Kick-off: wooden lamb robot kit

A provincial education office is about to tender for a building kit for its nursery and primary schools. Children from five years put together a wooden lamb on four wheels, close a simple electric circuit and watch it drive off. Changing the circuit must make it run backward, because that is the lesson. We plan for 2,000 kits a year.

What the schools need:
- Assembly at a classroom table with a teacher's help and no tools. Cells are changed without tools too.
- It runs straight on a level hard floor at 0.2 to 0.4 m/s with fresh cells. Steering isn't wanted.
- The supply is 3 V from the AA cells that the schools stock (IEC LR6, at most 14.5 x 50.5 mm). It draws 0.6 W running and lasts 6 hours on one set.
- No wrong pairing of the kit's own connectors may short the cells.
- The finished lamb goes into a storage compartment 200 mm long, 180 mm high and 60 mm wide, and weighs at most 400 g.
- It survives a child leaning on its back with 50 N, even if one wheel takes it all.
- It stays upright on a board tilted 10 degrees sideways.
- Children paint it with water-based school paint, without a primer. It lives in dry, heated rooms.
- The tender asks for EN 71-1 and EN 62115.

The lowest price wins, and spare cells must be the ordinary kind. To bid at about 14 euros we need a direct cost of 7 euros or less per kit, cells included.

We are a small wooden-toy workshop with one CNC router. There is no money for moulds, and one person does all the bench work, so every extra set-up or joint counts.

**Design reasoning**

**What the classroom asks of a small lamb**

At the 400 g limit the lamb weighs 3.9 N. Rolling takes about 0.03 x 3.9 N x 30 mm = 3.5 N mm on a 60 mm wheel. A plain wooden front bearing adds about 0.4 x 2.2 N x 4 mm = 3.5 N mm. The drive therefore needs some 7 N mm, or 0.007 N m.

The hard load is the child's hand: 50 N on one wheel, more than ten times the lamb's weight. The axles and the motor's seat are checked against it.

Cost rules out moulds. At 7 euros and 2,000 kits, the whole year's direct cost is 14,000 euros, and one mould would take a large share of it. What we make is cut from panel and rod; the rest is bought as complete units.

**One motor, bought with its gears**

A 130-size motor turns at about 4,800 rpm on 3 V, and the wheels need about 100 rpm.

| Drive | Result |
|---|---|
| Bare motor and one belt | 48:1 from the 2 mm motor shaft needs a 96 mm pulley, larger than the wheel |
| TT gear motor, 1:48, double shaft | Drives both rear wheels without a separate axle; chosen |

The TT unit gives 0.01 N m running and 0.04 N m at stall, against 0.007 N m needed. Unloaded, 100 rpm on 60 mm wheels is 0.31 m/s. At 7 of its 40 N mm it slows by about a sixth, to 0.26 m/s.

The unit also limits the wheel size. Its end tab reaches 17 mm below the axle, and the wooden foot that closes round it reaches 22.5 mm. A wheel under 45 mm would set that foot on the floor. At 60 mm the foot clears by about 7 mm.

**The figure is the chassis**

| Layout | Why it wins or loses |
|---|---|
| Two 6 mm side plates round the gearbox | Outer faces at 9.4 + 6 = 15.4 mm from the middle; the shaft ends at 18.4 mm, so only 3 mm is left for a wheel |
| Flat base board with a figure stood on it | Steadier, but a second panel and a glued joint for every kit |
| One upright 18 mm plate with windows | One piece and one set-up; chosen |

The 18 mm stock panel nearly matches the gearbox's 18.8 mm, which stands out 0.4 mm on each side. The 16 mm deep cell holder sits in the same thickness and stands out 0.5 mm on the left.

The motor stands upright over the rear axle. Laid forward, its window would end 57.3 mm from the rear axle, and only about 1.4 mm of wood would remain before the front axle's hole at a 63 mm wheelbase. The switch sits above the motor and the cell holder beside it.

Wheels set inside the plate's thickness would tip it at atan(9/75) = 7 degrees, with the centre of mass about 75 mm up. Outboard wheels, 40 mm over the rear pair, give atan(20/75) = 15 degrees.

**Holding the motor against a leaning child**

The gearbox enters from the left into a window 22.8 mm wide. That leaves 0.15 mm a side for glue. The flanks give 2 x 28 x 18 mm = about 1,000 mm2; at 1 MPa the joint bears 1,000 N.

Two ledges 4 mm thick stand over the gearbox's shoulders. The motor's round neck lies on their edges and the end tab on the floor of a pocket. These three points set the axle square while the glue dries.

The motor's own shaft is the weak link. Inside the gearbox only a 2 mm steel core joins its two ends. With 50 N at the outer edge of one rear wheel, where a leaning lamb stands, the far bearing answers with 50 x 11.3 / 17.4 = 32.5 N, and the core sees 32.5 N x 13.6 mm / 0.785 mm3 = about 560 MPa. Mild steel yields at about 250 MPa, so a core made of it would bend. The gear motor is therefore ordered with a core of spring steel wire, which yields above 1,000 MPa. Beyond the core, the flatted acetal alone sees, at its worst angle, 50 N x 8 mm / 8.8 mm3 = 45 MPa, against a yield of about 65 MPa. Its price is still to be asked, and the unit needs a load test.

**Two kinds of hub**

The rear wheels have to go on after the motor is in, so they are pushed onto its flatted shaft. The flats drive. A crush rib at each end of the socket grips: 5.5 mm2 x 25 MPa x friction 0.4 = 55 N. The wheel stops on the shaft's shoulder and tip, 3 mm off the body.

The front wheels are glued to an 8 mm beech rod that turns in an 8.5 mm hole. The rod bottoms in 6 mm deep blind hubs, and so its 38 mm length sets a 4 mm gap on each side without a gauge. A loose 3 mm ring in each gap keeps the wheel from rubbing. With 50 N on one wheel's outer edge at 13 mm, side play included, the rod sees 650 / 50 = 13 MPa, far below beech's strength.

**What we cut and what we buy**

| Piece | Material | Process | What it asks of the shape |
|---|---|---|---|
| Lamb body | MDF, 18 mm | Routed in one set-up, tumbled | All pockets open to the left; window corners suit a 4 mm cutter |
| Rear wheel, 2 | MDF, 8 mm | Routed, tumbled | Socket corners suit a 2 mm cutter |
| Front wheel, 2 | MDF, 8 mm | Routed, tumbled | Bore and rim in one set-up |
| Spacer, 2 | MDF, 3 mm | Routed, taped down, tumbled | Plain ring |
| Front axle | Beech rod, 8 mm | Sawn, faced, chamfered | Plain ends |
| Gear motor, 2 x AA holder, rocker switch, jumper leads, eyes, cells | – | Bought | Windows follow their sizes |

MDF is left bare so that it takes school paint. Tumbling breaks the edges that children touch.

The cell holder stops on two ledges, and four short crush ribs grip its floor with about 65 N. The switch sits in its standard 13 x 19.4 mm cut-out, held by its own spring arms.

**A circuit that can't be shorted by its plugs**

Six leads make one loop: cells, switch, motor and back. Those of the switch and the motor are soldered on at our bench. Both holder leads end in sockets and both motor leads in pins; the switch has one of each. The holder can't be plugged to itself. The switch can't bridge it either, since its second end is also a socket. Swapping the two motor pins reverses the lamb.

At stall the loop carries up to 1 A, within the plugs' 3 A and the switch's 6 A. The leads stand in free loops on the right side, and one passes outside the rear wheel.

**On the classroom table**

1. Glue the gear motor in from the left and let it set.
2. Press in the switch and the cell holder, also from the left.
3. Push on the left rear wheel. Lay the lamb on it, so that it backs the shaft, and push on the right one.
4. Glue the axle into one front wheel, add a ring, pass it through the body, then add the second ring and wheel.
5. Join the three plug pairs, stick on the eyes and tilt in the cells.

The cells lie 0.2 mm below the body's left face, with no finger notch. Each is pushed out from behind with a thin stick, through a screw hole in the holder. To spare the stick, a ribbon must be fixed in the holder under the cells, so that a hand can lift them out; that is one more bench step per kit. How it holds in the polypropylene tray has to be worked out, and the cells' fit over it has to be tried. The glued motor isn't meant to be changed.

**Check against the brief**

| Target | Verdict |
|---|---|
| 200 x 180 x 60 mm | Met: about 178 x 157 mm and under 50 mm wide, leads included |
| 400 g | Met by estimate: 310 g |
| 0.2 to 0.4 m/s | Met by calculation: 0.26 loaded, 0.31 unloaded; straight running to be tested, as the front axle has 0.5 mm of play in its hole |
| 3 V, AA cells, 0.6 W | 3 V met: two cells in series. 0.6 W isn't shown: it allows 0.2 A, and the load alone takes up to 7/40 x 1 A = 0.18 A, before the motor's no-load current. To be measured; if it is over, the unit needs a motor with a lower no-load current |
| 6 hours | To be tested; needs 0.2 A x 6 h = 1.2 Ah, and more if the motor draws more |
| 50 N on one wheel | Met by calculation for the front axle, 13 MPa, and for the motor's shaft, about 560 MPa against 1,000 in the spring steel core and 45 against 65 in the acetal; the rear is still to be load-tested |
| 10 degrees sideways | Met by estimate: 15 degrees |
| Runs backward | Met by swapping the motor plugs |
| No short by wrong pairing | Met |
| No tools | Assembly to be tested: the press forces of 55 and 65 N are for the teacher, and the box must hold a small tube of glue. Changing cells: missed, it takes a thin stick |
| Paint without primer | To be tested |
| Dry, heated rooms | Met: standard MDF is graded for dry use (EN 622-5) |
| EN 71-1, EN 62115 | To be tested |
| 7 euros | Not costed, nor are the harder core and the ribbon with its bench step; served by the bought gear motor, the single plate, one set-up per MDF piece and no moulds |

I accept these weak spots:
- The narrow track leaves the lamb easy to push over.
- Plugging the motor straight to the cells leaves out the switch, and the lamb then runs until a plug is pulled.
- A worn-out motor costs the body as well.

Two more stay open:
- Depending on friction, a rear wheel pulls off at 33 to 77 N. If the EN 71-1 tests ask for more, the socket's ribs must grip harder.
- A lead loop bent inward can rub on the rear wheel. The body needs a clip or notch that holds the leads clear, which isn't drawn yet.

The model that follows doesn't have the ribbon, and needs it before its release.

design.py (build123d, millimetres) builds the pieces and their assembly, and ends with product, the parts list, where each made piece names the folder of its shop programs. Part 1 of 2:

FILE: design.py
"""Kuzubot: a wooden lamb that rolls on four discs, driven by a TT gear motor from two AA cells.

The body and all that sits in it are drawn in the plate's own frame: the origin is on the rear
axle, X points to the muzzle, Y up along the windows, Z out of the right face.
"""
import math

from build123d import *


# Running gear
WHEEL_D = 60
WHEEL_T = 8
WHEELBASE = 63
PITCH = 3  # the body leans nose down by this angle
REAR_GAP = 3  # between the body and each rear wheel
FRONT_GAP = 4  # between the body and each front wheel
SPACER_D, SPACER_T = 18, 3  # ring in that gap
AXLE_D = 8  # beech rod, +-0.1
AXLE_CHAMFER = 0.5
AXLE_BORE = 8.5  # running fit in the body
HUB_BORE, HUB_DEPTH = 8.1, 6  # front hub: a blind glue fit; the axle bottoms in it, which sets the gap
HUB_SLOT = (4.8, 3.6)  # rear hub, on the outer face; the shaft's tip stops on the step behind it
SOCKET_PLAY, SOCKET_R = 0.1, 1.1  # rear hub: over the shaft's flats; corners for a 2 mm cutter
SOCKET_CRUSH = 0.1  # of the rib at each end of the socket: the wheel goes on with about 55 N
SOCKET_LEAD_IN = 0.3
PEG_GROOVE_W, PEG_GROOVE_DEPTH = 6, 2.5  # keeps the rear wheel off the gearbox's side peg
RIB_R = 0.3  # crest of a crush rib
LEAD_IN = 0.4  # chamfer at the mouth of each seat

# Body. A scallop is an arc through two points, carried on by tangent arcs to any further points.
BODY_T = 18
CORNER_R = 2.2  # inside corners, a little over the radius of a 4 mm cutter
HIND_LEG_W = 34
HIND_LEG_TOP = 13
HIND_FOOT_Y = -22.5
HIND_FOOT_R = 14
FRONT_LEG_W = 24
FRONT_FOOT_Y = -17
FRONT_FOOT_R = 10
BELLY_Y = 6
FLEECE = [
    [(-26.5, 25), (-27.5, 40.5)],  # thigh
    [(-41.5, 59), (-33, 74.5)],  # rump
    [(-36.5, 90.5), (-21.5, 103)],  # tail
    [(-20.5, 109.5), (-12, 118.5), (10, 120.5)],  # croup
    [(28, 128.5), (46.5, 121.5)],  # back
    [(56, 122.5), (66.5, 121), (78, 112), (84, 93)],  # shoulder
    [(96, 93), (104.5, 88), (108.5, 72.5)],  # forehead
]
NOSE_BRIDGE = (116, 65.5)  # straight from the forehead to here
MUZZLE_AND_CHEST = [(119, 48), (106.5, 43.5), (95.5, 45), (90, 39), (88, 24)]  # tangent arcs
CHEST_END_Y = 13

# Windows
MOTOR_WINDOW_W = 22.8  # leaves 0.15 a side for the glue on the gearbox's flanks
MOTOR_WINDOW_TOP = 57.3
MOTOR_END_PLAY = 0.3  # under the gearbox
LEDGE_T, LEDGE_L = 4, 2  # two ledges over the gearbox's shoulders, at the right face and behind the wheel
TAB_POCKET_W, TAB_POCKET_Y = 7, -18  # the gearbox's end tab stops on its floor
HOLDER_X = 40.6
HOLDER_Y = 78.6
HOLDER_WINDOW_W, HOLDER_WINDOW_L = 29.6, 59.4
HOLDER_SEAT_W, HOLDER_SEAT_L = 31.4, 58.4  # behind the window, which leaves the holder two ledges to stop on
HOLDER_FOOT_L = 57.8  # at the foot of the seat its corners close round the holder's, and take out the end play
HOLDER_RIB_Y, HOLDER_RIB_H = 20, 2.5  # four short crush ribs at the foot of the seat grip the holder's floor
HOLDER_CRUSH = 0.15  # of each rib: the holder goes in with about 65 N
LEAD_NOTCH_W = 10
LEAD_NOTCH_TOP = 113.3
SWITCH_Y = 83.4
CUT_OUT_W, CUT_OUT_L = 13, 19.4  # panel cut-out of the KCD1 rocker switch, for a thick panel
CUT_OUT_EAR = 0.4  # the cutter runs on at each corner, so that the ends are flat under the spring arms
RELIEF_D, RELIEF_AT, RELIEF_DEPTH = 4, (5.1, 8), 13  # room for the switch's corners, under its bezel
EYE_AT = (96, 73.5)

# TT gear motor 1:48, bought complete
GEARBOX_W = 22.5
GEARBOX_T = 18.8
GEARBOX_END = -11.3
GEARBOX_TOP = 26.3
GEARBOX_R, SHOULDER_R = 5, 0.5  # lower and upper corners
GEARBOX_WALL = 1.4
NECK_TOP = 37.8
NECK_D = 21.6
NECK_T = 17.4
HOOK_W, HOOK_H, HOOK_Y, HOOK_L = 5, 2, 31, 4
END_TAB_W, END_TAB_T, END_TAB_R, END_TAB_Y, END_TAB_HOLE = 5.4, 3, 0.8, -14.3, 3
MOUNT_AT, MOUNT_D = (8.75, 20.5), 3  # the unit's two mounting holes, unused
CASE_SCREW_AT, CASE_SCREW_D, CASE_SCREW_L = (9, 23.9), 1.7, 15
CASE_SCREW_HEAD_D, CASE_SCREW_HEAD_H = 3, 1.2
SHELL_PEGS = [(8, -8), (-8, -8), (6, 23.3), (-6, 23.3)]
SHELL_PEG_D, SHELL_PEG_L = 1.5, 2.5
SIDE_PEG_D, SIDE_PEG_H = 4, 2
SHAFT_D, SHAFT_FLATS = 5.4, 3.7  # TT motor output shaft, double D
SHAFT_L = 36.8
SHAFT_FLAT_L = 6.4  # the wheel stops on the shoulder where the flats end
JOURNAL_D = 5.6
CORE_L = 24  # spring steel core of the output shaft; mild steel would bend under a leaning child
PIN_D = 2  # gear pin, shaft core and rotor shaft
PIN_L = 17.6
PLAY = 0.08  # on the diameter of the plain bearings
END_PLAY = 0.15  # along the gears' axes

# Gear train, 24/8 x 30/15 x 30/15 x 36/9 = 48
MODULE = 0.5
PRESSURE_ANGLE = 20
BACKLASH = 0.08
MOTOR_TEETH, CROWN_TEETH = 8, 24
MID_PINION_TEETH, MID_WHEEL_TEETH, MID_SHIFT = 15, 30, 0.15
LAST_PINION_TEETH, OUTPUT_TEETH, SMALL_SHIFT = 9, 36, 0.4
PIN_Y = MODULE * (LAST_PINION_TEETH + OUTPUT_TEETH) / 2
CROWN_BACK, CROWN_FACE = -4.1, (5.8, 6.7)  # Z of its back; radii between which its teeth stand
SECOND_WHEEL_Z = (-1, 1.2)
THIRD_WHEEL_Z = (2.9, 4.4)
OUTPUT_WHEEL_Z = (4.9, 7.4)
PINION_Y, PINION_PRESS = (16.5, 21), 0.05

# 130-size motor of the gear motor
CAN_D, CAN_T = 20.2, 15.2
CAN_Y = (26.3, 46.3)
CAN_WALL = 0.6
NOSE_D, NOSE_L, BUSH_D = 6.2, 1.7, 4.6
CAP_TOP = 51.3
CAP_WALL = 1.3
CAP_SPIGOT, CAP_LUG_W = 1.5, 3.5  # its two lugs sit in notches of the can
CAP_BOSS_D, CAP_BOSS_TOP = 10, 53.7
ROTOR_TIP = 54.8
MAGNET_BORE, MAGNET_W, MAGNET_Y = 13.4, 11, (29, 41)
ARMATURE_D, ARMATURE_Y, POLE_W = 12.8, (31, 39), 1.8
COIL_R, COIL_T = (2.6, 4.7), 1.4
COMMUTATOR_D, COMMUTATOR_Y = 3.6, (43, 49.8)
TAG_Y, TAG_W, TAG_T, TAG_X = 48, 2, 0.25, 7
SOLDER_D, SOLDER_H = 2.2, 1.5
STRAP_W, STRAP_EYE_W, STRAP_T, STRAP_BEND_R = 8.6, 12, 0.9, 3.5
STRAP_END = 29
STRAP_BULGE = 10.2  # it rides over both motor leads on the right side

# 2 x AA holder and its cells, bought
HOLDER_L, HOLDER_W, HOLDER_H = 57, 31, 16
HOLDER_BACK = 6.5  # Z of its back
HOLDER_WALL, HOLDER_FLOOR = 1.2, 1
HOLDER_CATCH = 0.5  # of the lips over the cells' shoulders
HOLDER_SIDE_H = 7
HOLDER_HOLE_D, HOLDER_HOLE_STAGGER = 2.8, 1
HOLDER_SLOT, HOLDER_SLOT_Y = (6.4, 2.2), 25
CELL_D, CELL_L, CELL_PIP_D, CELL_PIP_H = 14.3, 50.3, 5.1, 1.2  # IEC LR6 (AA)
CELL_PITCH = 14.6
CONTACT_D, CONTACT_T, EYELET_D = 7, 0.5, 2.4
EYELET_RIM_D, EYELET_RIM_T = 3.6, 0.3  # rolled over outside the end wall
SPRING_WIRE, SPRING_R, SPRING_TURNS = 0.6, (3.2, 1.8), 3
SPRING_SQUEEZE = 0.2  # drawn this far into the cell that it presses on

# Rocker switch 21 x 15 (KCD1), bought
BEZEL_L, BEZEL_W, BEZEL_T = 21, 15, 2
SWITCH_L, SWITCH_W, SWITCH_DEPTH = 18.9, 12.7, 12.5
ARM_W, ARM_T, ARM_Z = 5.7, 1, (0.8, 2.9, 8)  # a spring arm at each end; its tip, crest and root
ARM_GAP = 0.5  # beside and behind each arm
ARM_SQUEEZE = 0.1  # the arms span 20.3 when free; drawn bent in, and this far into the cut-out's ends
BACK_GROOVES, BACK_GROOVE_W, BACK_GROOVE_DEPTH = (-1.8, -5), 0.6, 0.5  # moulded across the switch's back
ROCKER_R, ROCKER_W, ROCKER_TILT = 7.8, 10, 10
PIVOT_D, PIVOT_L = 1.2, 11.8
SWITCH_TAG_W, SWITCH_TAG_T, SWITCH_TAG_L, SWITCH_TAG_PITCH = 3.8, 0.6, 5, 7

# Wiggle eye, bought
EYE_D, EYE_BACK_T, EYE_DOME_D, EYE_DOME_H, EYE_WALL = 15, 0.6, 13.6, 3, 0.25
PUPIL_D, PUPIL_T = 8.8, 0.4

# Jumper leads, bought: 2.54 mm single-pole housings with 0.64 mm square pins
LEAD_D = 1.2
HOUSING_W, HOUSING_L, HOUSING_BORE = 2.54, 14, 1.7
LATCH_WINDOW = (4, 6.2)  # from the mating face
JUMPER_PIN_W, JUMPER_PIN_L = 0.64, 6
CRIMP = (8, 12.5)  # the barrel that grips the lead, from the mating face
# Each pair of plugs: its middle, the way from the pin to the socket, the way that its latch windows face
PLUGS = {
    "plus": ((-32, 81, 14.5), (17, 21, 5.5), (-1, 0, -1)),
    "switched": ((-9, 30.5, 24.5), (-20, 21, 0), (1, 0, 2)),
    "minus": ((-46, 82, 15.5), (15, 23, 6.5), (1, 0, 2)),
}

# Sizes that follow
AXLE_L = BODY_T + 2 * (FRONT_GAP + HUB_DEPTH)
FRONT_AXLE_AT = (WHEELBASE * math.cos(math.radians(PITCH)), WHEELBASE * math.sin(math.radians(PITCH)))
GEAR_ROOM = GEARBOX_T / 2 - GEARBOX_WALL
CELL_Z = HOLDER_BACK - HOLDER_FLOOR - CELL_D / 2
HOLDER_INSIDE = HOLDER_L / 2 - HOLDER_WALL
SPRING_L = 2 * (HOLDER_INSIDE - CONTACT_T) - CELL_L
SWITCH_BACK = SWITCH_DEPTH - BODY_T / 2
HOLDER_SEAT_DEPTH = BODY_T / 2 + HOLDER_BACK
TAB_POCKET_DEPTH = (BODY_T + END_TAB_T) / 2
LEDGE_DEPTH = BODY_T - LEDGE_T
LEDGE_SPAN = 2 * math.sqrt((NECK_D / 2) ** 2 - (BODY_T / 2 - LEDGE_T) ** 2)  # the round neck lies on both ledges' edges
SHOULDER_RELIEFS = [(i * MOTOR_WINDOW_W / 2, GEARBOX_TOP - CORNER_R) for i in (1, -1)]
RELIEFS = [(i * RELIEF_AT[0], SWITCH_Y + j * RELIEF_AT[1]) for i, j in ((1, 1), (1, -1), (-1, -1), (-1, 1))]
CHASSIS = Pos(0, 0, WHEEL_D / 2) * Rot(0, PITCH, 0) * Rot(90, 0, 0)
UP = (Align.CENTER, Align.CENTER, Align.MIN)
DOWN = (Align.CENTER, Align.CENTER, Align.MAX)


def across(y):
    """The plane across the motor's axis at y; its normal is +Y."""
    return Plane((0, y, 0), x_dir=(1, 0, 0), z_dir=(0, 1, 0))


def flatted(d, flats, plane):
    """A round section with two flats."""
    with BuildSketch(plane) as section:
        Circle(d / 2)
        Rectangle(d + 1, flats, mode=Mode.INTERSECT)
    return section.sketch


def double_d(plane):
    """The section of the TT motor's shaft ends, flats upright."""
    with BuildSketch(plane) as section:
        Circle(SHAFT_D / 2)
        Rectangle(SHAFT_FLATS, SHAFT_D + 1, mode=Mode.INTERSECT)
    return section.sketch


# ---------------------------------------------------------------- made pieces


def lamb_outline():
    hind, front = HIND_LEG_W / 2, FRONT_LEG_W / 2
    front_x = FRONT_AXLE_AT[0]
    with BuildSketch() as lamb:
        with BuildLine():
            start = (-hind, HIND_LEG_TOP)
            creases = [start]
            for through, end, *further in FLEECE:
                arc = ThreePointArc(start, through, end)
                for point in further:
                    arc = TangentArc(arc @ 1, point, tangent=arc % 1)
                start = arc @ 1
                creases.append(start)
            arc = Line(start, NOSE_BRIDGE)
            for point in [*MUZZLE_AND_CHEST, (front_x + front, CHEST_END_Y)]:
                arc = TangentArc(arc @ 1, point, tangent=arc % 1)
            armpit, groin = (front_x - front, HIND_LEG_TOP), (hind, HIND_LEG_TOP)
            FilletPolyline(arc @ 1, (front_x + front, FRONT_FOOT_Y), (front_x - front, FRONT_FOOT_Y), armpit, radius=FRONT_FOOT_R)
            ThreePointArc(armpit, ((armpit[0] + groin[0]) / 2, BELLY_Y), groin)
            FilletPolyline(groin, (hind, HIND_FOOT_Y), (-hind, HIND_FOOT_Y), creases[0], radius=HIND_FOOT_R)
            creases += [arc @ 1, armpit, groin]
        make_face()
        fillet([lamb.vertices().sort_by_distance(crease)[0] for crease in creases], CORNER_R)
    return lamb.sketch


def gearbox_outline():
    with BuildSketch() as outline:
        with Locations((0, GEARBOX_END)):
            Rectangle(GEARBOX_W, GEARBOX_TOP - GEARBOX_END, align=(Align.CENTER, Align.MIN))
        fillet(outline.vertices().group_by(Axis.Y)[-1], SHOULDER_R)
        fillet(outline.vertices().group_by(Axis.Y)[0], GEARBOX_R)
    return outline.sketch


def motor_seat():
    """The gear motor's way in from the left, down to the ledges; the reliefs keep the ledges' undersides square."""
    bottom = GEARBOX_END - MOTOR_END_PLAY
    with BuildSketch() as seat:
        with Locations((0, bottom)):
            Rectangle(MOTOR_WINDOW_W, MOTOR_WINDOW_TOP - bottom, align=(Align.CENTER, Align.MIN))
        fillet(seat.vertices().group_by(Axis.Y)[-1], CORNER_R)
        fillet(seat.vertices().group_by(Axis.Y)[0], GEARBOX_R)
        with Locations(*SHOULDER_RELIEFS):
            Circle(CORNER_R)
    return seat.sketch


def motor_window():
    """The ledges stop the gearbox's shoulders upward; with the tab's pocket they seat it on three points, axle square."""
    with BuildSketch() as window:
        add(motor_seat())
        with Locations((0, GEARBOX_TOP)):
            Rectangle(MOTOR_WINDOW_W, LEDGE_L + CORNER_R, align=(Align.CENTER, Align.MIN), mode=Mode.SUBTRACT)
            Rectangle(LEDGE_SPAN, LEDGE_L + CORNER_R, align=(Align.CENTER, Align.MIN))
        with Locations((0, GEARBOX_TOP + LEDGE_L + CORNER_R)):
            SlotOverall(MOTOR_WINDOW_W, 2 * CORNER_R)
    return window.sketch


def tab_pocket():
    with BuildSketch() as pocket:
        with Locations((0, TAB_POCKET_Y)):
            RectangleRounded(TAB_POCKET_W, -TAB_POCKET_Y, CORNER_R, align=(Align.CENTER, Align.MIN))
    return pocket.sketch


def holder_window():
    with BuildSketch() as window:
        with Locations((HOLDER_X, HOLDER_Y)):
            RectangleRounded(HOLDER_WINDOW_W, HOLDER_WINDOW_L, CORNER_R)
        with Locations((HOLDER_X, LEAD_NOTCH_TOP - LEAD_NOTCH_W / 2)):
            Circle(LEAD_NOTCH_W / 2)
    return window.sketch


def holder_seat():
    with BuildSketch() as seat:
        add(holder_window())
        with Locations((HOLDER_X, HOLDER_Y)):
            RectangleRounded(HOLDER_SEAT_W, HOLDER_SEAT_L, CORNER_R)
    return seat.sketch


def holder_grip():
    """The foot of the seat: three bays, whose round corners leave a rib where they meet."""
    height = (HOLDER_SEAT_W - HOLDER_W) / 2 + HOLDER_CRUSH
    flank = math.sqrt((CORNER_R + RIB_R) ** 2 - (CORNER_R + RIB_R - height) ** 2)
    lap = CORNER_R - flank
    end_bay = HOLDER_FOOT_L / 2 - HOLDER_RIB_Y + lap
    with BuildSketch() as grip:
        add(holder_window())
        with Locations((HOLDER_X, HOLDER_Y)):
            RectangleRounded(HOLDER_SEAT_W, 2 * (HOLDER_RIB_Y + lap), CORNER_R)
            with GridLocations(0, HOLDER_FOOT_L - end_bay, 1, 2):
                RectangleRounded(HOLDER_SEAT_W, end_bay, CORNER_R)
        fillet([v for v in grip.vertices() if abs(abs(v.Y - HOLDER_Y) - HOLDER_RIB_Y) < RIB_R], RIB_R)
    return grip.sketch


def switch_window():
    """The switch's case goes in free; only its spring arms press on the ends."""
    with BuildSketch() as window:
        with Locations((0, SWITCH_Y)):
            RectangleRounded(CUT_OUT_W, CUT_OUT_L, CORNER_R)
            with GridLocations(CUT_OUT_W - 2 * CORNER_R, 0, 2, 1):
                SlotOverall(CUT_OUT_L + 2 * CUT_OUT_EAR, 2 * CORNER_R, rotation=90)
    return window.sketch


def make_body():
    left = Plane.XY.offset(-BODY_T / 2)  # motor, switch, holder and cells go in from this side
    with BuildPart() as body:
        extrude(lamb_outline(), amount=BODY_T / 2, both=True)
        for window in (motor_window(), holder_window(), switch_window()):
            extrude(window, amount=BODY_T, both=True, mode=Mode.SUBTRACT)
        extrude(left * motor_seat(), amount=LEDGE_DEPTH, mode=Mode.SUBTRACT)
        extrude(left * tab_pocket(), amount=TAB_POCKET_DEPTH, mode=Mode.SUBTRACT)
        extrude(left * holder_seat(), amount=HOLDER_SEAT_DEPTH - HOLDER_RIB_H, mode=Mode.SUBTRACT)
        extrude(left * holder_grip(), amount=HOLDER_SEAT_DEPTH, mode=Mode.SUBTRACT)
        with Locations(FRONT_AXLE_AT):
            Hole(AXLE_BORE / 2)
        chamfer([edge for mouth in body.faces().sort_by(Axis.Z)[0].inner_wires() for edge in mouth.edges()], LEAD_IN)
        with Locations(left), Locations(*RELIEFS):
            Cylinder(RELIEF_D / 2, RELIEF_DEPTH, align=UP, mode=Mode.SUBTRACT)
    return body.part


def hub_slot():
    with BuildSketch() as slot:
        SlotOverall(*HUB_SLOT, rotation=90)
    return slot.sketch


def hub_socket():
    """For the TT motor's shaft: the flats slide and drive, the corners are relieved, and the rib left at each end grips."""
    lane = (SHAFT_FLATS + SOCKET_PLAY) / 2 - SOCKET_R
    flat = SHAFT_D / 2 - SOCKET_CRUSH + RIB_R - math.sqrt((SOCKET_R + RIB_R) ** 2 - lane**2)
    with BuildSketch() as socket:
        with GridLocations(2 * lane, 0, 2, 1):
            SlotCenterToCenter(2 * flat, 2 * SOCKET_R, rotation=90)
        fillet([v for v in socket.vertices() if abs(v.X) < RIB_R], RIB_R)
    return socket.sketch


def hub_mouth():
    """The lead-in runs round the flats and over both ribs."""
    with BuildSketch() as mouth:
        RectangleRounded(SHAFT_FLATS + SOCKET_PLAY, SHAFT_D - 2 * SOCKET_CRUSH, SOCKET_R)
    return mouth.sketch


def make_rear_wheel():
    """The face that goes toward the body is on top."""
    with BuildPart() as wheel:
        Cylinder(WHEEL_D / 2, WHEEL_T, align=DOWN)
        extrude(hub_mouth(), amount=-SHAFT_FLAT_L, mode=Mode.SUBTRACT)
        chamfer(wheel.faces().sort_by(Axis.Z)[-1].inner_wires()[0].edges(), SOCKET_LEAD_IN)
        extrude(hub_socket(), amount=-SHAFT_FLAT_L, mode=Mode.SUBTRACT)
        extrude(hub_slot(), amount=-WHEEL_T, mode=Mode.SUBTRACT)
        with BuildSketch():
            Circle(PIN_Y + PEG_GROOVE_W / 2)
            Circle(PIN_Y - PEG_GROOVE_W / 2, mode=Mode.SUBTRACT)
        extrude(amount=-PEG_GROOVE_DEPTH, mode=Mode.SUBTRACT)
    return wheel.part


def make_front_wheel():
    """The face that goes toward the body is on top."""
    with BuildPart() as wheel:
        Cylinder(WHEEL_D / 2, WHEEL_T, align=DOWN)
        CounterSinkHole(HUB_BORE / 2, HUB_BORE / 2 + LEAD_IN, depth=HUB_DEPTH, counter_sink_angle=90)
    return wheel.part


def make_spacer():
    """It runs loose on the front axle and keeps the wheel off the body."""
    with BuildPart() as spacer:
        Cylinder(SPACER_D / 2, SPACER_T, align=DOWN)
        Hole(AXLE_BORE / 2)
    return spacer.part


def make_front_axle():
    with BuildPart() as axle:
        Cylinder(AXLE_D / 2, AXLE_L)
        chamfer(axle.edges().filter_by(GeomType.CIRCLE), AXLE_CHAMFER)
    return axle.part


# ---------------------------------------------------------------- gear motor: case


def both_sides(x, y, z=0):
    return Locations((x, y, z), (-x, y, z))


def gearbox_shell(side):
    """What both shells share; side is 1 for the right one and -1 for the left."""
    half, wall, pocket_top = GEARBOX_T / 2, GEARBOX_WALL, CAN_Y[0] - NOSE_L - 0.2
    with BuildPart() as shell:
        extrude(gearbox_outline(), amount=half)
        chamfer(shell.faces().sort_by(Axis.Z)[-1].edges(), 0.3)
        extrude(flatted(NECK_D, NECK_T, across(NECK_TOP)), amount=GEARBOX_TOP - SHOULDER_R - NECK_TOP)
        with BuildSketch():  # end tab
            with Locations((0, END_TAB_Y - END_TAB_W / 2)):
                RectangleRounded(END_TAB_W, 2 * END_TAB_W, END_TAB_R, align=(Align.CENTER, Align.MIN))
        extrude(amount=END_TAB_T / 2)
        split(bisect_by=Plane.XY)
        with BuildSketch(Plane.YZ):  # hook for the strap
            Polygon((HOOK_Y, NECK_T / 2), (HOOK_Y + HOOK_L, NECK_T / 2), (HOOK_Y + 1.5, NECK_T / 2 + HOOK_H), (HOOK_Y, NECK_T / 2 + HOOK_H), align=None)
        extrude(amount=HOOK_W / 2, both=True)
        with BuildSketch():  # room for the gears, less the bosses
            with Locations((0, GEARBOX_END + wall)):
                RectangleRounded(GEARBOX_W - 2 * wall, pocket_top - GEARBOX_END - wall, GEARBOX_R - wall, align=(Align.CENTER, Align.MIN))
            with both_sides(*MOUNT_AT), Locations((0, 0), (0, 2.5)):
                Circle(MOUNT_D / 2 + 1.1, mode=Mode.SUBTRACT)
            with Locations(*SHELL_PEGS):
                Circle(SHELL_PEG_D / 2 + 0.75, mode=Mode.SUBTRACT)
        extrude(amount=GEAR_ROOM, mode=Mode.SUBTRACT)
        extrude(flatted(CAN_D, CAN_T, across(CAN_Y[0])), amount=NECK_TOP - CAN_Y[0], mode=Mode.SUBTRACT)  # the motor's cradle
        with Locations(across(CAN_Y[0])):
            Cylinder(NOSE_D / 2, NOSE_L + 1, align=DOWN, mode=Mode.SUBTRACT)
        Hole((JOURNAL_D + PLAY) / 2)  # bearing of the output shaft
        with Locations((0, PIN_Y)):
            Cylinder(PIN_D / 2, PIN_L, mode=Mode.SUBTRACT)
        with both_sides(*MOUNT_AT):
            Hole(MOUNT_D / 2)
        with Locations((0, END_TAB_Y)):
            Hole(END_TAB_HOLE / 2)
        with both_sides(*CASE_SCREW_AT):
            Hole(CASE_SCREW_D / 2)
        if side < 0:
            mirror(about=Plane.XY, mode=Mode.REPLACE)
    return shell.part


def make_gearbox_base():
    with BuildPart() as base:
        add(gearbox_shell(-1))
        with Locations(*SHELL_PEGS):
            Cylinder(SHELL_PEG_D / 2, SHELL_PEG_L, align=UP)
        with Locations((0, PIN_Y, -GEARBOX_T / 2)):
            Cylinder(SIDE_PEG_D / 2, SIDE_PEG_H, align=DOWN)
        with both_sides(*CASE_SCREW_AT, -GEARBOX_T / 2):
            Cylinder(CASE_SCREW_HEAD_D / 2 + 0.05, CASE_SCREW_HEAD_H, align=UP, mode=Mode.SUBTRACT)
    return base.part


def make_gearbox_lid():
    with BuildPart() as lid:
        add(gearbox_shell(1))
        with Locations(*SHELL_PEGS):
            Cylinder(SHELL_PEG_D / 2, SHELL_PEG_L + 0.5, align=UP, mode=Mode.SUBTRACT)
        with Locations(*SHELL_PEGS[:2]):  # those in the lower corners go through
            Hole(SHELL_PEG_D / 2)
    return lid.part


def make_case_screw():
    with BuildPart() as screw:
        Cylinder(CASE_SCREW_HEAD_D / 2, CASE_SCREW_HEAD_H, align=UP)
        fillet(screw.edges().sort_by(Axis.Z)[-1], 0.5)
        Cylinder(CASE_SCREW_D / 2, CASE_SCREW_L, align=DOWN)
        with Locations((0, 0, CASE_SCREW_HEAD_H)), PolarLocations(0, 2, angular_range=180):
            Box(1.7, 0.4, 0.8, align=DOWN, mode=Mode.SUBTRACT)  # cross recess
    return screw.part


def make_motor_strap():
    flat = NECK_T / 2
    with BuildPart() as strap:
        with BuildSketch(Plane.YZ):  # the band seen from its edge: outside, less inside
            for t, mode in ((STRAP_T, Mode.ADD), (0, Mode.SUBTRACT)):
                with BuildLine():
                    left, right = (STRAP_END, -flat - t), (STRAP_END, flat + t)
                    FilletPolyline(left, (CAP_TOP + t, -flat - t), (CAP_TOP + t, STRAP_BULGE + t), (NECK_TOP + 2, STRAP_BULGE + t), (NECK_TOP - 3, flat + t), right, radius=STRAP_BEND_R + t)
                    Line(right, left)
                make_face(mode=mode)
        extrude(amount=STRAP_W / 2, both=True)
        with BuildSketch(Plane.XY.offset(flat), Plane.XY.offset(-flat - STRAP_T)):  # the eyes that catch the hooks
            with Locations((0, STRAP_END)):
                RectangleRounded(STRAP_EYE_W, NECK_TOP + 0.8 - STRAP_END, 1.5, align=(Align.CENTER, Align.MIN))
        extrude(amount=STRAP_T)
        with Locations((0, HOOK_Y)):
            Box(HOOK_W + 0.6, NECK_TOP - HOOK_Y - 0.4, 2 * GEARBOX_T, align=(Align.CENTER, Align.MIN, Align.CENTER), mode=Mode.SUBTRACT)
        with Locations(across(CAP_TOP)):  # the ring round the end cap's boss
            Cylinder(CAP_BOSS_D / 2 + 1.5, STRAP_T, align=UP)
            Cylinder(CAP_BOSS_D / 2, 2 * STRAP_T + 2, mode=Mode.SUBTRACT)
    return strap.part


# ---------------------------------------------------------------- gear motor: gears


def toothed(teeth, shift, first, plane):
    """Involute teeth on the plane, the first of them at the angle first."""
    pressure = math.radians(PRESSURE_ANGLE)
    pitch_r = MODULE * teeth / 2
    base_r, tip_r, root_r = pitch_r * math.cos(pressure), pitch_r + MODULE * (0.9 + shift), pitch_r - MODULE * (1.25 - shift)
    thickness = MODULE * (math.pi / 2 + 2 * shift * math.tan(pressure)) - BACKLASH / 2

    def flank(r, middle, way):
        angle = math.acos(min(base_r / r, 1))
        half = thickness / (2 * pitch_r) + math.tan(pressure) - pressure - math.tan(angle) + angle
        return r * math.cos(middle + way * half), r * math.sin(middle + way * half)

    radii, step = (root_r, (max(root_r, base_r) + tip_r) / 2, tip_r), 2 * math.pi / teeth
    with BuildSketch(plane) as gear:
        with BuildLine():
            for k in range(teeth):
                middle = math.radians(first) + k * step
                ThreePointArc(*(flank(r, middle, -1) for r in radii))
                Line(flank(tip_r, middle, -1), flank(tip_r, middle, 1))
                ThreePointArc(*(flank(r, middle, 1) for r in reversed(radii)))
                Line(flank(root_r, middle, 1), flank(root_r, middle + step, -1))
        make_face()
    return gear.sketch


def pinion(teeth, shift, toward, z):
    """A tooth points toward its mate."""
    return toothed(teeth, shift, toward, Plane.XY.offset(z))


def wheel(teeth, shift, toward, z):
    """A gap points toward its mate."""
    return toothed(teeth, -shift, toward + 180 / teeth, Plane.XY.offset(z))


def make_crown_gear():
    pitch_z = -MODULE * (MOTOR_TEETH / 2 + SMALL_SHIFT)
    root_z, tip_z = pitch_z - 1.2 * MODULE, pitch_z + 0.8 * MODULE
    slope, half = math.tan(math.radians(PRESSURE_ANGLE + 3)), math.pi * MODULE / 4 - BACKLASH
    with BuildPart() as tooth:
        with BuildSketch(Plane.YZ.offset(CROWN_FACE[0])):
            root, tip = half + slope * (pitch_z - root_z), half - slope * (tip_z - pitch_z)
            Polygon((-root, root_z), (root, root_z), (tip, tip_z), (-tip, tip_z), align=None)
        extrude(amount=CROWN_FACE[1] - CROWN_FACE[0])
    with BuildPart() as crown:
        with Locations((0, 0, CROWN_BACK)):
            Cylinder(CROWN_FACE[1] + 0.2, root_z - CROWN_BACK, align=UP)
            Cylinder(2, GEAR_ROOM + CROWN_BACK - END_PLAY, align=DOWN)
        with PolarLocations(0, CROWN_TEETH, start_angle=180 / CROWN_TEETH):
            add(tooth.part)
        extrude(pinion(MID_PINION_TEETH, MID_SHIFT, -90, root_z), amount=SECOND_WHEEL_Z[1] + 0.3 - root_z)
        Cylinder(2, THIRD_WHEEL_Z[0] - END_PLAY, align=UP)
        Hole((PIN_D + PLAY) / 2)
    return crown.part


def make_second_gear():
    low, high = SECOND_WHEEL_Z
    with BuildPart() as gear:
        extrude(wheel(MID_WHEEL_TEETH, MID_SHIFT, 90, low), amount=high - low)
        extrude(pinion(MID_PINION_TEETH, MID_SHIFT, 90, high), amount=OUTPUT_WHEEL_Z[0] - END_PLAY - high)
        Hole((PIN_D + PLAY) / 2)
    return gear.part


def make_third_gear():
    low, high = THIRD_WHEEL_Z
    with BuildPart() as gear:
        extrude(wheel(MID_WHEEL_TEETH, MID_SHIFT, -90, low), amount=high - low)
        extrude(pinion(LAST_PINION_TEETH, SMALL_SHIFT, -90, high), amount=GEAR_ROOM - END_PLAY - high)
        Hole((PIN_D + PLAY) / 2)
    return gear.part


def shaft_end(inner):
    """One end of the output shaft, from Z = inner to its tip, bored for the steel core."""
    with BuildPart() as end:
        extrude(double_d(Plane.XY.offset(SHAFT_L / 2)), amount=-SHAFT_FLAT_L)
        chamfer(end.faces().sort_by(Axis.Z)[-1].edges(), 0.3)
        with Locations((0, 0, inner)):
            Cylinder(JOURNAL_D / 2, SHAFT_L / 2 - SHAFT_FLAT_L - inner, align=UP)
        Hole(PIN_D / 2)
    return end.part


def make_output_gear():
    low, high = OUTPUT_WHEEL_Z
    with BuildPart() as gear:
        extrude(wheel(OUTPUT_TEETH, SMALL_SHIFT, 90, low), amount=high - low)
        with Locations((0, 0, high)):
            Cylinder(JOURNAL_D / 2 + 1, GEAR_ROOM - END_PLAY - high, align=UP)  # thrust collar
        Hole(PIN_D / 2)
        add(shaft_end(high))
    return gear.part


def make_shaft_end():
    with BuildPart() as end:
        add(shaft_end(END_PLAY - SECOND_WHEEL_Z[0]))
        with Locations((0, 0, GEAR_ROOM - END_PLAY)):
            Cylinder(JOURNAL_D / 2 + 1, 1, align=DOWN)  # thrust collar
        Hole(PIN_D / 2)
    return end.part


def make_shaft_core():
    with BuildPart() as core:
        Cylinder(PIN_D / 2, CORE_L)
        chamfer(core.edges().filter_by(GeomType.CIRCLE), 0.2)
    return core.part


def make_gear_pin():
    with BuildPart() as pin:
        Cylinder(PIN_D / 2, PIN_L)
        chamfer(pin.edges().filter_by(GeomType.CIRCLE), 0.2)
    return pin.part


def make_motor_pinion():
    with BuildPart() as gear:
        extrude(toothed(MOTOR_TEETH, SMALL_SHIFT, 90, across(PINION_Y[0])), amount=PINION_Y[1] - PINION_Y[0])
        with Locations(across(PINION_Y[1])):
            Hole((PIN_D - PINION_PRESS) / 2)
    return gear.part


# ---------------------------------------------------------------- gear motor: motor


def make_motor_can():
    front, back = CAN_Y
    with BuildPart() as can:
        extrude(flatted(CAN_D, CAN_T, across(front)), amount=back - front)
        fillet(can.faces().sort_by(Axis.Y)[0].edges(), 0.5)
        with Locations(across(front)):
            Cylinder(NOSE_D / 2, NOSE_L, align=DOWN)
        extrude(flatted(CAN_D - 2 * CAN_WALL, CAN_T - 2 * CAN_WALL, across(front + CAN_WALL)), amount=back - front, mode=Mode.SUBTRACT)
        extrude(flatted(CAN_D + 1, CAP_LUG_W, across(back)), amount=-CAP_SPIGOT, mode=Mode.SUBTRACT)
        with Locations(across(back)):
            Hole(BUSH_D / 2)
    return can.part


def make_motor_bush():
    with BuildPart() as bush:
        with BuildSketch(across(CAN_Y[0] - NOSE_L)):
            Circle(BUSH_D / 2)
            Circle((PIN_D + PLAY) / 2, mode=Mode.SUBTRACT)
        extrude(amount=NOSE_L + CAN_WALL)
    return bush.part


def make_magnet():
    with BuildPart() as magnet:
        with BuildSketch(across(MAGNET_Y[0])):
            Circle(CAN_D / 2 - CAN_WALL)
            Circle(MAGNET_BORE / 2, mode=Mode.SUBTRACT)
            Rectangle(CAN_D, MAGNET_W, align=(Align.MIN, Align.CENTER), mode=Mode.INTERSECT)
        extrude(amount=MAGNET_Y[1] - MAGNET_Y[0])
    return magnet.part


def make_end_cap():
    with BuildPart() as cap:
        extrude(flatted(CAN_D, CAN_T, across(CAN_Y[1])), amount=CAP_TOP - CAN_Y[1])
        fillet(cap.faces().sort_by(Axis.Y)[-1].edges(), 1.2)
        extrude(flatted(CAN_D - 2 * CAN_WALL, CAN_T - 2 * CAN_WALL, across(CAN_Y[1])), amount=-CAP_SPIGOT)
        extrude(flatted(CAN_D, CAP_LUG_W, across(CAN_Y[1])), amount=-CAP_SPIGOT)
        with Locations(across(CAP_TOP)):
            Cylinder(CAP_BOSS_D / 2, CAP_BOSS_TOP - CAP_TOP, align=UP)
            Hole((PIN_D + PLAY) / 2, depth=CAP_BOSS_D)
        extrude(flatted(CAN_D - 2 * CAP_WALL, CAN_T - 2 * CAP_WALL, across(CAP_TOP - CAP_WALL)), amount=-CAP_BOSS_D, mode=Mode.SUBTRACT)
        with both_sides((COMMUTATOR_D + TAG_T) / 2, TAG_Y):
            Box(TAG_T, TAG_W, CAN_T, align=UP, mode=Mode.SUBTRACT)  # slits for the brushes
    return cap.part


def make_brush():
    """A bronze leaf on the commutator; its outer end is the tag, with its bead of solder."""
    x, z = COMMUTATOR_D / 2, CAN_T / 2
    with BuildPart() as brush:
        with Locations((x, 0, z + TAG_T)):
            Box(TAG_T, TAG_W, z + 2, align=(Align.MIN, Align.CENTER, Align.MAX))
            Box(TAG_X - x, TAG_W, TAG_T, align=(Align.MIN, Align.CENTER, Align.MAX))
        with Locations((TAG_X, 0, z)):
            Cylinder(SOLDER_D / 2, SOLDER_H, align=UP)
        fillet(brush.faces().sort_by(Axis.Z)[-1].edges(), SOLDER_D / 3)
    return brush.part


def make_rotor():
    """The shaft with its three-pole lamination stack."""
    with BuildPart() as rotor:
        with BuildSketch(across(ARMATURE_Y[0])):
            Circle(ARMATURE_D / 2)
            Circle(ARMATURE_D / 2 - 0.9, mode=Mode.SUBTRACT)
            with PolarLocations(ARMATURE_D / 2, 3, start_angle=60):
                Rectangle(4, POLE_W, mode=Mode.SUBTRACT)
            with PolarLocations(0, 3):
                Rectangle(ARMATURE_D / 2 - 0.5, POLE_W, align=(Align.MIN, Align.CENTER))
            Circle(PIN_D)
        extrude(amount=ARMATURE_Y[1] - ARMATURE_Y[0])
        with Locations(across(PINION_Y[0])):
            Cylinder(PIN_D / 2, ROTOR_TIP - PINION_Y[0], align=UP)
        with Locations(across(CAN_Y[0] + CAN_WALL + END_PLAY)):
            Cylinder(PIN_D - 0.3, 1.5, align=UP)  # thrust sleeve
    return rotor.part


def make_coil():
    length = ARMATURE_Y[1] - ARMATURE_Y[0]
    with BuildPart() as coil:
        with BuildSketch(Plane.YZ.offset(COIL_R[0])):
            with Locations((sum(ARMATURE_Y) / 2, 0)):
                RectangleRounded(length + 2 * COIL_T, POLE_W + 2 * COIL_T, COIL_T)
                Rectangle(length, POLE_W, mode=Mode.SUBTRACT)
        extrude(amount=COIL_R[1] - COIL_R[0])
    return coil.part


def make_commutator():
    with BuildPart() as commutator:
        with BuildSketch(across(COMMUTATOR_Y[0])):
            Circle(COMMUTATOR_D / 2)
            Circle(PIN_D / 2, mode=Mode.SUBTRACT)
            with PolarLocations(COMMUTATOR_D / 2, 3, start_angle=30):
                Rectangle(0.6, 0.25, mode=Mode.SUBTRACT)
        extrude(amount=COMMUTATOR_Y[1] - COMMUTATOR_Y[0])
    return commutator.part


# ---------------------------------------------------------------- supply and switch


def make_holder_tray():
    """Its back is toward +Z; the cells go in from -Z."""
    rim, over_cell = HOLDER_BACK - HOLDER_H, CELL_Z - CELL_D / 2
    lip = HOLDER_INSIDE - CONTACT_T - CELL_PIP_H - HOLDER_CATCH
    with BuildPart() as tray:
        with BuildSketch(Plane.XY.offset(HOLDER_BACK)):
            RectangleRounded(HOLDER_W, HOLDER_L, 1.3)
        extrude(amount=-HOLDER_H)
        fillet(tray.faces().sort_by(Axis.Z)[-1].edges(), 0.2)
        with BuildSketch(across(0)):  # two cradles, open above the low side walls
            with both_sides(CELL_PITCH / 2, -CELL_Z):
                Circle(CELL_D / 2)
            with Locations((0, HOLDER_SIDE_H - HOLDER_BACK)):
                Rectangle(HOLDER_W, HOLDER_H, align=(Align.CENTER, Align.MIN))
        extrude(amount=HOLDER_INSIDE, both=True, mode=Mode.SUBTRACT)
        with BuildSketch(*(Plane.YZ.offset(s * CELL_PITCH / 2) for s in (1, -1))):  # lips that keep the cells in
            Polygon((HOLDER_INSIDE, over_cell), (lip, over_cell), (lip + 0.6, rim), (HOLDER_INSIDE, rim), align=None)
            mirror(about=Plane.YZ)
        extrude(amount=HOLDER_SLOT[0] / 2, both=True)
        with Locations((CELL_PITCH / 2, -HOLDER_HOLE_STAGGER, HOLDER_BACK), (-CELL_PITCH / 2, HOLDER_HOLE_STAGGER, HOLDER_BACK)):
            CounterSinkHole(HOLDER_HOLE_D / 2 - 0.2, HOLDER_HOLE_D / 2 + 0.1, depth=HOLDER_SIDE_H)
        with Locations((0, 0, HOLDER_BACK)), GridLocations(CELL_PITCH, 2 * HOLDER_SLOT_Y, 2, 2):
            Box(*HOLDER_SLOT, HOLDER_SIDE_H, align=DOWN, mode=Mode.SUBTRACT)  # windows through which the lips are moulded
        with BuildSketch(across(0)):  # shallow crease between the cradles
            Polygon((-1, -HOLDER_BACK), (1, -HOLDER_BACK), (0, 0.2 - HOLDER_BACK), align=None)
        extrude(amount=HOLDER_L, both=True, mode=Mode.SUBTRACT)
        with BuildSketch(across(0)):  # for the contacts' eyelets
            with both_sides(CELL_PITCH / 2, -CELL_Z):
                Circle(EYELET_D / 2)
        extrude(amount=HOLDER_L, both=True, mode=Mode.SUBTRACT)
    return tray.part


def make_holder_terminal():
    """A contact plate on the inside of the end wall, riveted on by its eyelet."""
    with BuildPart() as terminal:
        with Locations(across(0)):
            Cylinder(CONTACT_D / 2, CONTACT_T, align=DOWN)
            Cylinder(EYELET_D / 2, HOLDER_WALL, align=UP)
        with Locations(across(HOLDER_WALL)):
            Cylinder(EYELET_RIM_D / 2, EYELET_RIM_T, align=UP)
    return terminal.part


def make_holder_link():
    """The plain wire between the two lower contacts that puts the cells in series."""
    with BuildPart() as link:
        Cylinder(CONTACT_T / 2, CELL_PITCH - CONTACT_D, rotation=(0, 90, 0))
    return link.part


def make_holder_spring():
    """Conical; drawn as the cell squeezes it."""
    wide, narrow = SPRING_R
    height = SPRING_L + SPRING_SQUEEZE - SPRING_WIRE
    with BuildPart() as spring:
        with BuildLine():
            coil = Helix(height / SPRING_TURNS, height, wide, center=(0, 0, SPRING_WIRE / 2), cone_angle=-math.degrees(math.atan((wide - narrow) / height)))
        with BuildSketch(Plane(coil @ 0, z_dir=coil % 0)):
            Circle(SPRING_WIRE / 2)
        quarters = 4 * SPRING_TURNS
        sweep(path=Wire([coil.trim(k / quarters, (k + 1) / quarters) for k in range(quarters)]), is_frenet=True)
    return spring.part


def make_cell():
    with BuildPart() as cell:
        Cylinder(CELL_D / 2, CELL_L - CELL_PIP_H, align=UP)
        chamfer(cell.edges().filter_by(GeomType.CIRCLE), 0.4)
        Cylinder(CELL_PIP_D / 2, CELL_L, align=UP)
    return cell.part


def make_switch_housing():
    """The bezel's underside lies on Z = 0, the rocker faces -Z."""
    tip, crest, root = ARM_Z
    end, reach = SWITCH_L / 2, CUT_OUT_L / 2 + ARM_SQUEEZE
    with BuildPart() as housing:
        with BuildSketch():
            RectangleRounded(BEZEL_W, BEZEL_L, 0.8)
        extrude(amount=-BEZEL_T)
        chamfer(housing.faces().sort_by(Axis.Z)[0].edges(), 0.5)
        Box(SWITCH_W, SWITCH_L, SWITCH_DEPTH, align=UP)
        chamfer(housing.faces().sort_by(Axis.Z)[-1].edges(), 0.4)
        with GridLocations(0, SWITCH_L, 1, 2):  # room for the spring arms
            Box(ARM_W + 2 * ARM_GAP, 2 * (ARM_T + ARM_GAP), root, align=UP, mode=Mode.SUBTRACT)
        with BuildSketch(Plane.YZ):
            Polygon((end, tip), (reach, crest), (end, root), (end - ARM_T, root), (reach - ARM_T, crest), (end - ARM_T, tip), align=None)
            mirror(about=Plane.YZ)
        extrude(amount=ARM_W / 2, both=True)
        with Locations((0, 0, -BEZEL_T)):  # well for the rocker
            Box(ROCKER_W + 0.4, 2 * ROCKER_R + 0.4, BEZEL_T + 4.5, align=UP, mode=Mode.SUBTRACT)
        with Locations((0, 0, -BEZEL_T / 2)):
            Cylinder(PIVOT_D / 2 + 0.05, PIVOT_L + 0.2, rotation=(0, 90, 0), mode=Mode.SUBTRACT)
        with Locations((0, 0, SWITCH_DEPTH)):
            with GridLocations(0, SWITCH_TAG_PITCH, 1, 3):  # the lowest slot stays empty
                Box(SWITCH_TAG_W, SWITCH_TAG_T, 3, align=DOWN, mode=Mode.SUBTRACT)
            with Locations(*((0, y) for y in BACK_GROOVES)):
                Box(ROCKER_W, BACK_GROOVE_W, BACK_GROOVE_DEPTH, align=DOWN, mode=Mode.SUBTRACT)
    return housing.part


def make_rocker():
    """Level, about its pivot."""
    valley = -BEZEL_T / 2 - 0.6
    rim = valley - ROCKER_R * math.tan(math.radians(ROCKER_TILT + 4))
    with BuildPart() as rocker:
        with BuildSketch(Plane.YZ):
            with BuildLine():
                ThreePointArc((-ROCKER_R, rim), (0, valley), (ROCKER_R, rim))
                Polyline((ROCKER_R, rim), (ROCKER_R, 2), (-ROCKER_R, 2), (-ROCKER_R, rim))
            make_face()
            Circle(ROCKER_R, mode=Mode.INTERSECT)
        extrude(amount=ROCKER_W / 2, both=True)
        Cylinder(PIVOT_D / 2, PIVOT_L, rotation=(0, 90, 0))
    return rocker.part


def make_switch_tag():
    with BuildPart() as tag:
        with Locations((0, 0, -3)):
            Box(SWITCH_TAG_W, SWITCH_TAG_T, SWITCH_TAG_L + 3, align=UP)
        chamfer(tag.edges().filter_by(Axis.Y).group_by(Axis.Z)[-1], 0.8)
        with Locations((0, 0, SWITCH_TAG_L - 1.8)):  # the bead of solder that fills its eye
            Sphere(SOLDER_D / 2)
    return tag.part


# ---------------------------------------------------------------- plugs and eyes


def make_jumper_housing():
    """The mating face lies on Z = 0, the lead comes in from +Z, the latch window faces +X."""
    with BuildPart() as housing:
        Box(HOUSING_W, HOUSING_W, HOUSING_L, align=UP)
        chamfer(housing.faces().sort_by(Axis.Z)[0].edges(), 0.2)
        Box(1, 1, HOUSING_L, align=UP, mode=Mode.SUBTRACT)
        with Locations((0, 0, 0.8)):
            Box(HOUSING_BORE, HOUSING_BORE, HOUSING_L, align=UP, mode=Mode.SUBTRACT)
        with Locations((HOUSING_W / 2, 0, LATCH_WINDOW[0])):
            Box(HOUSING_W - HOUSING_BORE, HOUSING_BORE, LATCH_WINDOW[1] - LATCH_WINDOW[0], align=UP, mode=Mode.SUBTRACT)
    return housing.part


def crimp_contact():
    with BuildPart() as contact:
        with Locations((0, 0, 0.8)):
            Box(HOUSING_BORE, HOUSING_BORE, CRIMP[1] - 0.8, align=UP)
        with Locations((0, 0, CRIMP[0])):
            Cylinder(LEAD_D / 2, HOUSING_L, align=UP, mode=Mode.SUBTRACT)
        with Locations((HOUSING_BORE / 2, 0, LATCH_WINDOW[0])):  # the lance that locks it in the window
            Box(0.6, HOUSING_BORE - 0.3, LATCH_WINDOW[1] - LATCH_WINDOW[0], align=UP)
    return contact.part


def make_jumper_pin():
    with BuildPart() as pin:
        add(crimp_contact())
        with Locations((0, 0, 0.8)):
            Box(JUMPER_PIN_W, JUMPER_PIN_W, JUMPER_PIN_L + 0.8, align=DOWN)
        chamfer(pin.faces().sort_by(Axis.Z)[0].edges(), 0.2)
    return pin.part


def make_jumper_socket():
    with BuildPart() as socket:
        add(crimp_contact())
        Box(JUMPER_PIN_W, JUMPER_PIN_W, JUMPER_PIN_L + 0.5, align=UP, mode=Mode.SUBTRACT)
    return socket.part


def make_eye_back():
    with BuildPart() as back:
        Cylinder(EYE_D / 2, EYE_BACK_T, align=UP)
    return back.part


def make_eye_dome():
    with BuildPart() as dome:
        with BuildSketch(Plane.XZ):
            RectangleRounded(EYE_DOME_D, 2 * EYE_DOME_H, EYE_DOME_H - 0.2)
            Rectangle(EYE_D, 2 * EYE_WALL)  # the rim that is sealed to the back
            RectangleRounded(EYE_DOME_D - 2 * EYE_WALL, 2 * (EYE_DOME_H - EYE_WALL), EYE_DOME_H - 0.2 - EYE_WALL, mode=Mode.SUBTRACT)
            Rectangle(EYE_D, EYE_D, align=Align.MIN, mode=Mode.INTERSECT)
        revolve(axis=Axis.Z)
    return dome.part


def make_pupil():
    with BuildPart() as pupil:
        Cylinder(PUPIL_D / 2, PUPIL_T, align=UP)
    return pupil.part


# ---------------------------------------------------------------- places and leads


def point(x, y, z):
    """A point of the plate's frame, in the product's."""
    return [round(v, 3) for v in (CHASSIS * Pos(x, y, z)).position]

def way(x, y, z):
    return [round(v, 4) for v in (Vector(point(x, y, z)) - CHASSIS.position).normalized()]


def plug(name, socket):
    """The place of a pair's socket half or pin half."""
    middle, along, window = (Vector(v) for v in PLUGS[name])
    along = along.normalized()
    return Location(Plane(middle, x_dir=window - along * window.dot(along), z_dir=along if socket else -along))


def lead(colour, start, heading, through, name, socket):
    """A lead from a terminal, through its loop, into the crimp of its plug."""
    mouth, crimp = ((plug(name, socket) * Pos(0, 0, z)).position for z in (HOUSING_L + 1, CRIMP[0]))
    points = [Vector(p) for p in (start, *through, mouth)]
    ways = [Vector(heading), *((b - a).normalized() + (c - b).normalized() for a, b, c in zip(points, points[1:], points[2:])), crimp - mouth, crimp - mouth]
    return {"d": LEAD_D, "finish": f"{colour} plastic", "through": [["body", point(*p), way(*w)] for p, w in zip([*points, crimp], ways)]}


if __name__ == "__main__":
    FLIP = Rot(0, 180, 0)
    SIDES = (Location(), FLIP)  # right, left
    HOLDER = CHASSIS * Pos(HOLDER_X, HOLDER_Y, 0)
    SWITCH = CHASSIS * Pos(0, SWITCH_Y, -BODY_T / 2)
    FRONT = CHASSIS * Pos(*FRONT_AXLE_AT, 0)
    PIN = CHASSIS * Pos(0, PIN_Y, 0)
    EYES = [CHASSIS * Pos(*EYE_AT, 0) * side * Pos(0, 0, BODY_T / 2) for side in SIDES]
    SPRINGS = [HOLDER * Pos(s * CELL_PITCH / 2, -s * (HOLDER_INSIDE - CONTACT_T), CELL_Z) * Rot(-90 * s, 0, 0) for s in (1, -1)]
    PUPIL_DROP = EYE_DOME_D / 2 - EYE_WALL - PUPIL_D / 2 - 0.08

    rear_wheel, front_wheel, spacer, case_screw = make_rear_wheel(), make_front_wheel(), make_spacer(), make_case_screw()
    magnet, coil, brush = make_magnet(), make_coil(), make_brush()
    terminal, spring, cell, switch_tag = make_holder_terminal(), make_holder_spring(), make_cell(), make_switch_tag()
    housing, jumper_pin, jumper_socket = make_jumper_housing(), make_jumper_pin(), make_jumper_socket()
    eye_back, eye_dome, pupil = make_eye_back(), make_eye_dome(), make_pupil()

    assembly = Compound(children=[
        CHASSIS * make_body(),  # Lamb body-1
        *[CHASSIS * side * Pos(0, 0, BODY_T / 2 + REAR_GAP) * FLIP * rear_wheel for side in SIDES],  # Rear wheel
        *[FRONT * side * Pos(0, 0, BODY_T / 2 + FRONT_GAP) * FLIP * front_wheel for side in SIDES],  # Front wheel
        *[FRONT * side * Pos(0, 0, (BODY_T + FRONT_GAP + SPACER_T) / 2) * spacer for side in SIDES],  # Spacer
        FRONT * make_front_axle(),  # Front axle-1
        CHASSIS * make_gearbox_base(),  # Gearbox base-1
        CHASSIS * make_gearbox_lid(),  # Gearbox lid-1
        *[CHASSIS * Pos(s * CASE_SCREW_AT[0], CASE_SCREW_AT[1], CASE_SCREW_HEAD_H - GEARBOX_T / 2) * FLIP * case_screw for s in (1, -1)],  # Case screw
        CHASSIS * make_motor_strap(),  # Motor strap-1
        PIN * make_gear_pin(),  # Gear pin-1
        PIN * make_crown_gear(),  # Crown gear-1
        CHASSIS * make_second_gear(),  # Second gear-1
        PIN * make_third_gear(),  # Third gear-1
        CHASSIS * make_output_gear(),  # Output gear-1
        CHASSIS * make_shaft_core(),  # Shaft core-1
        CHASSIS * FLIP * make_shaft_end(),  # Shaft end-1
        CHASSIS * make_motor_can(),  # Motor can-1
        CHASSIS * make_motor_bush(),  # Motor bush-1
        *[CHASSIS * side * magnet for side in SIDES],  # Magnet
        CHASSIS * make_end_cap(),  # End cap-1
        *[CHASSIS * Pos(0, TAG_Y, 0) * Rot(0, 0, turn) * brush for turn in (0, 180)],  # Brush
        CHASSIS * make_rotor(),  # Rotor-1
        *[CHASSIS * Rot(0, 120 * k, 0) * coil for k in range(3)],  # Coil
        CHASSIS * make_commutator(),  # Commutator-1
        CHASSIS * make_motor_pinion(),  # Motor pinion-1
        HOLDER * make_holder_tray(),  # Holder tray-1
        *[HOLDER * Rot(0, 0, end) * Pos(s * CELL_PITCH / 2, HOLDER_INSIDE, CELL_Z) * terminal for end in (0, 180) for s in (1, -1)],  # Holder terminal
        HOLDER * Pos(0, CONTACT_T / 2 - HOLDER_INSIDE, CELL_Z) * make_holder_link(),  # Holder link-1
        *[place * spring for place in SPRINGS],  # Holder spring
        *[place * Pos(0, 0, SPRING_L) * cell for place in SPRINGS],  # Cell
        SWITCH * make_switch_housing(),  # Switch housing-1
        SWITCH * Pos(0, 0, -BEZEL_T / 2) * Rot(ROCKER_TILT, 0, 0) * make_rocker(),  # Rocker-1
        *[SWITCH * Pos(0, y, SWITCH_DEPTH) * switch_tag for y in (0, SWITCH_TAG_PITCH)],  # Switch tag
        *[CHASSIS * plug(name, False) * housing for name in PLUGS],  # Pin housing
        *[CHASSIS * plug(name, False) * jumper_pin for name in PLUGS],  # Jumper pin
        *[CHASSIS * plug(name, True) * housing for name in PLUGS],  # Socket housing
        *[CHASSIS * plug(name, True) * jumper_socket for name in PLUGS],  # Jumper socket
        *[place * eye_back for place in EYES],  # Eye back
        *[place * Pos(0, 0, EYE_BACK_T) * eye_dome for place in EYES],  # Eye dome
        *[place * Pos(0, -PUPIL_DROP, EYE_BACK_T) * pupil for place in EYES],  # Pupil
    ])

    MOTOR = "TT gear motor, yellow 1:48 gearbox, double 5.4 mm shaft with spring steel core, 3-6 V, 0.6 W"
    CELL_HOLDER = "battery holder 2 x AA, 57 x 31 x 16, leads, 3 V"
    ROCKER_SWITCH = "rectangular rocker switch 21 x 15, 1-pole, 6 A, solder tags"
    MALE = "jumper lead end, male plug 2.54 mm, 3 A"
    FEMALE = "jumper lead end, female socket 2.54 mm, 3 A"
    EYE = "wiggle eye 15 mm, self-adhesive"
    BARE_MDF = "#cbc19b MDF"

    def part(unit, material, finish, grams, **more):
        return {"bought": unit, "material": material, "finish": finish, "grams": grams, **more}

    def copies(*names):
        """Every copy of the pieces named, given as a name or as (name, count)."""
        return [f"{n}-{k + 1}" for n, count in (v if isinstance(v, tuple) else (v, 1) for v in names) for k in range(count)]

    ROTOR = copies("Rotor", ("Coil", 3), "Commutator", "Motor pinion")
    OUTPUT = copies("Output gear", "Shaft core", "Shaft end")
    GEAR_MOTOR = copies("Gearbox base", "Gearbox lid", ("Case screw", 2), "Motor strap", "Gear pin", "Crown gear", "Second gear", "Third gear",
                        "Motor can", "Motor bush", ("Magnet", 2), "End cap", ("Brush", 2)) + ROTOR + OUTPUT
    LEFT, RIGHT = [0, 1, 0], [0, -1, 0]
    EYELET_Y = HOLDER_Y + HOLDER_L / 2 + LEAD_D / 2
    EYELET_Z = CELL_Z + EYELET_RIM_D / 2
    TAG_Z = CAN_T / 2 + TAG_T + LEAD_D / 2
    SWITCH_TAG_Z = SWITCH_BACK + SWITCH_TAG_L - 1.8
    TAG_SIDE = (SWITCH_TAG_T + LEAD_D) / 2

    product = {
        "name": "Kuzubot wooden lamb robot",
        "yearly": 2000,
        "pieces": {
            "Lamb body": {"folder": "lamb_body", "material": "MDF", "finish": BARE_MDF},
            "Rear wheel": {"folder": "rear_wheel", "material": "MDF", "finish": BARE_MDF},
            "Front wheel": {"folder": "front_wheel", "material": "MDF", "finish": BARE_MDF},
            "Spacer": {"folder": "spacer", "material": "MDF", "finish": BARE_MDF},
            "Front axle": {"folder": "front_axle", "material": "beech", "finish": "#dacda4 beech"},
            "Gearbox base": part(MOTOR, "ABS", "#ecdf1c plastic", 3.6),
            "Gearbox lid": part(MOTOR, "ABS", "#ecdf1c plastic", 3.5),
            "Case screw": part(MOTOR, "steel", "zinc steel", 0.3),
            "Motor strap": part(MOTOR, "PVC", "#d5e0d8 plastic", 0.6, flexible=True),  # milky and half clear
            "Gear pin": part(MOTOR, "steel", "steel", 0.4),
            "Crown gear": part(MOTOR, "acetal (POM)", "white plastic", 0.6),
            "Second gear": part(MOTOR, "acetal (POM)", "white plastic", 0.7),
            "Third gear": part(MOTOR, "acetal (POM)", "white plastic", 0.4),
            "Output gear": part(MOTOR, "acetal (POM)", "white plastic", 1.1),
            "Shaft core": part(MOTOR, "spring steel", "steel", 0.6),
            "Shaft end": part(MOTOR, "acetal (POM)", "white plastic", 0.4),
            "Motor can": part(MOTOR, "steel", "zinc steel", 6.4),
            "Motor bush": part(MOTOR, "sintered bronze", "bronze", 0.2),
            "Magnet": part(MOTOR, "ferrite", "dark grey", 2),
            "End cap": part(MOTOR, "PA6", "black plastic", 1),
            "Brush": part(MOTOR, "phosphor bronze", "tin", 0.09),
            "Rotor": part(MOTOR, "steel", "steel", 4.6),
            "Coil": part(MOTOR, "copper", "copper", 0.5),
            "Commutator": part(MOTOR, "copper", "copper", 0.2),
            "Motor pinion": part(MOTOR, "acetal (POM)", "white plastic", 0.1),
            "Holder tray": part(CELL_HOLDER, "PP", "#363f47 plastic", 5),
            "Holder terminal": part(CELL_HOLDER, "brass C260", "nickel", 0.2),
            "Holder link": part(CELL_HOLDER, "spring steel", "nickel", 0.01),
            "Holder spring": part(CELL_HOLDER, "spring steel", "nickel", 0.1, flexible=True),
            "Cell": {"bought": "CELL AA", "finish": "#b8282c paint", "grams": 23},
            "Switch housing": part(ROCKER_SWITCH, "PA6", "black plastic", 2.4),
            "Rocker": part(ROCKER_SWITCH, "PA6", "#e0302a plastic", 0.9),
            "Switch tag": part(ROCKER_SWITCH, "brass C260", "tin", 0.14),
            "Pin housing": part(MALE, "PBT", "black plastic", 0.07),
            "Jumper pin": part(MALE, "brass C260", "tin", 0.1),
            "Socket housing": part(FEMALE, "PBT", "black plastic", 0.07),
            "Jumper socket": part(FEMALE, "brass C260", "tin", 0.1),
            "Eye back": part(EYE, "PVC", "white plastic", 0.15),
            "Eye dome": part(EYE, "PET", "clear", 0.07),
            "Pupil": part(EYE, "PVC", "black plastic", 0.03, rattles=True),
        },
        "bodies": {
            "body": ["Lamb body-1"],
            "rear wheels": OUTPUT + copies(("Rear wheel", 2)),
            "front wheels": copies("Front axle", ("Front wheel", 2), ("Spacer", 2)),  # the spacers float and turn freely on the axle
            "third gear": ["Third gear-1"],
            "second gear": ["Second gear-1"],
            "crown gear": ["Crown gear-1"],
            "rotor": ROTOR,
            "rocker": ["Rocker-1"],
        },
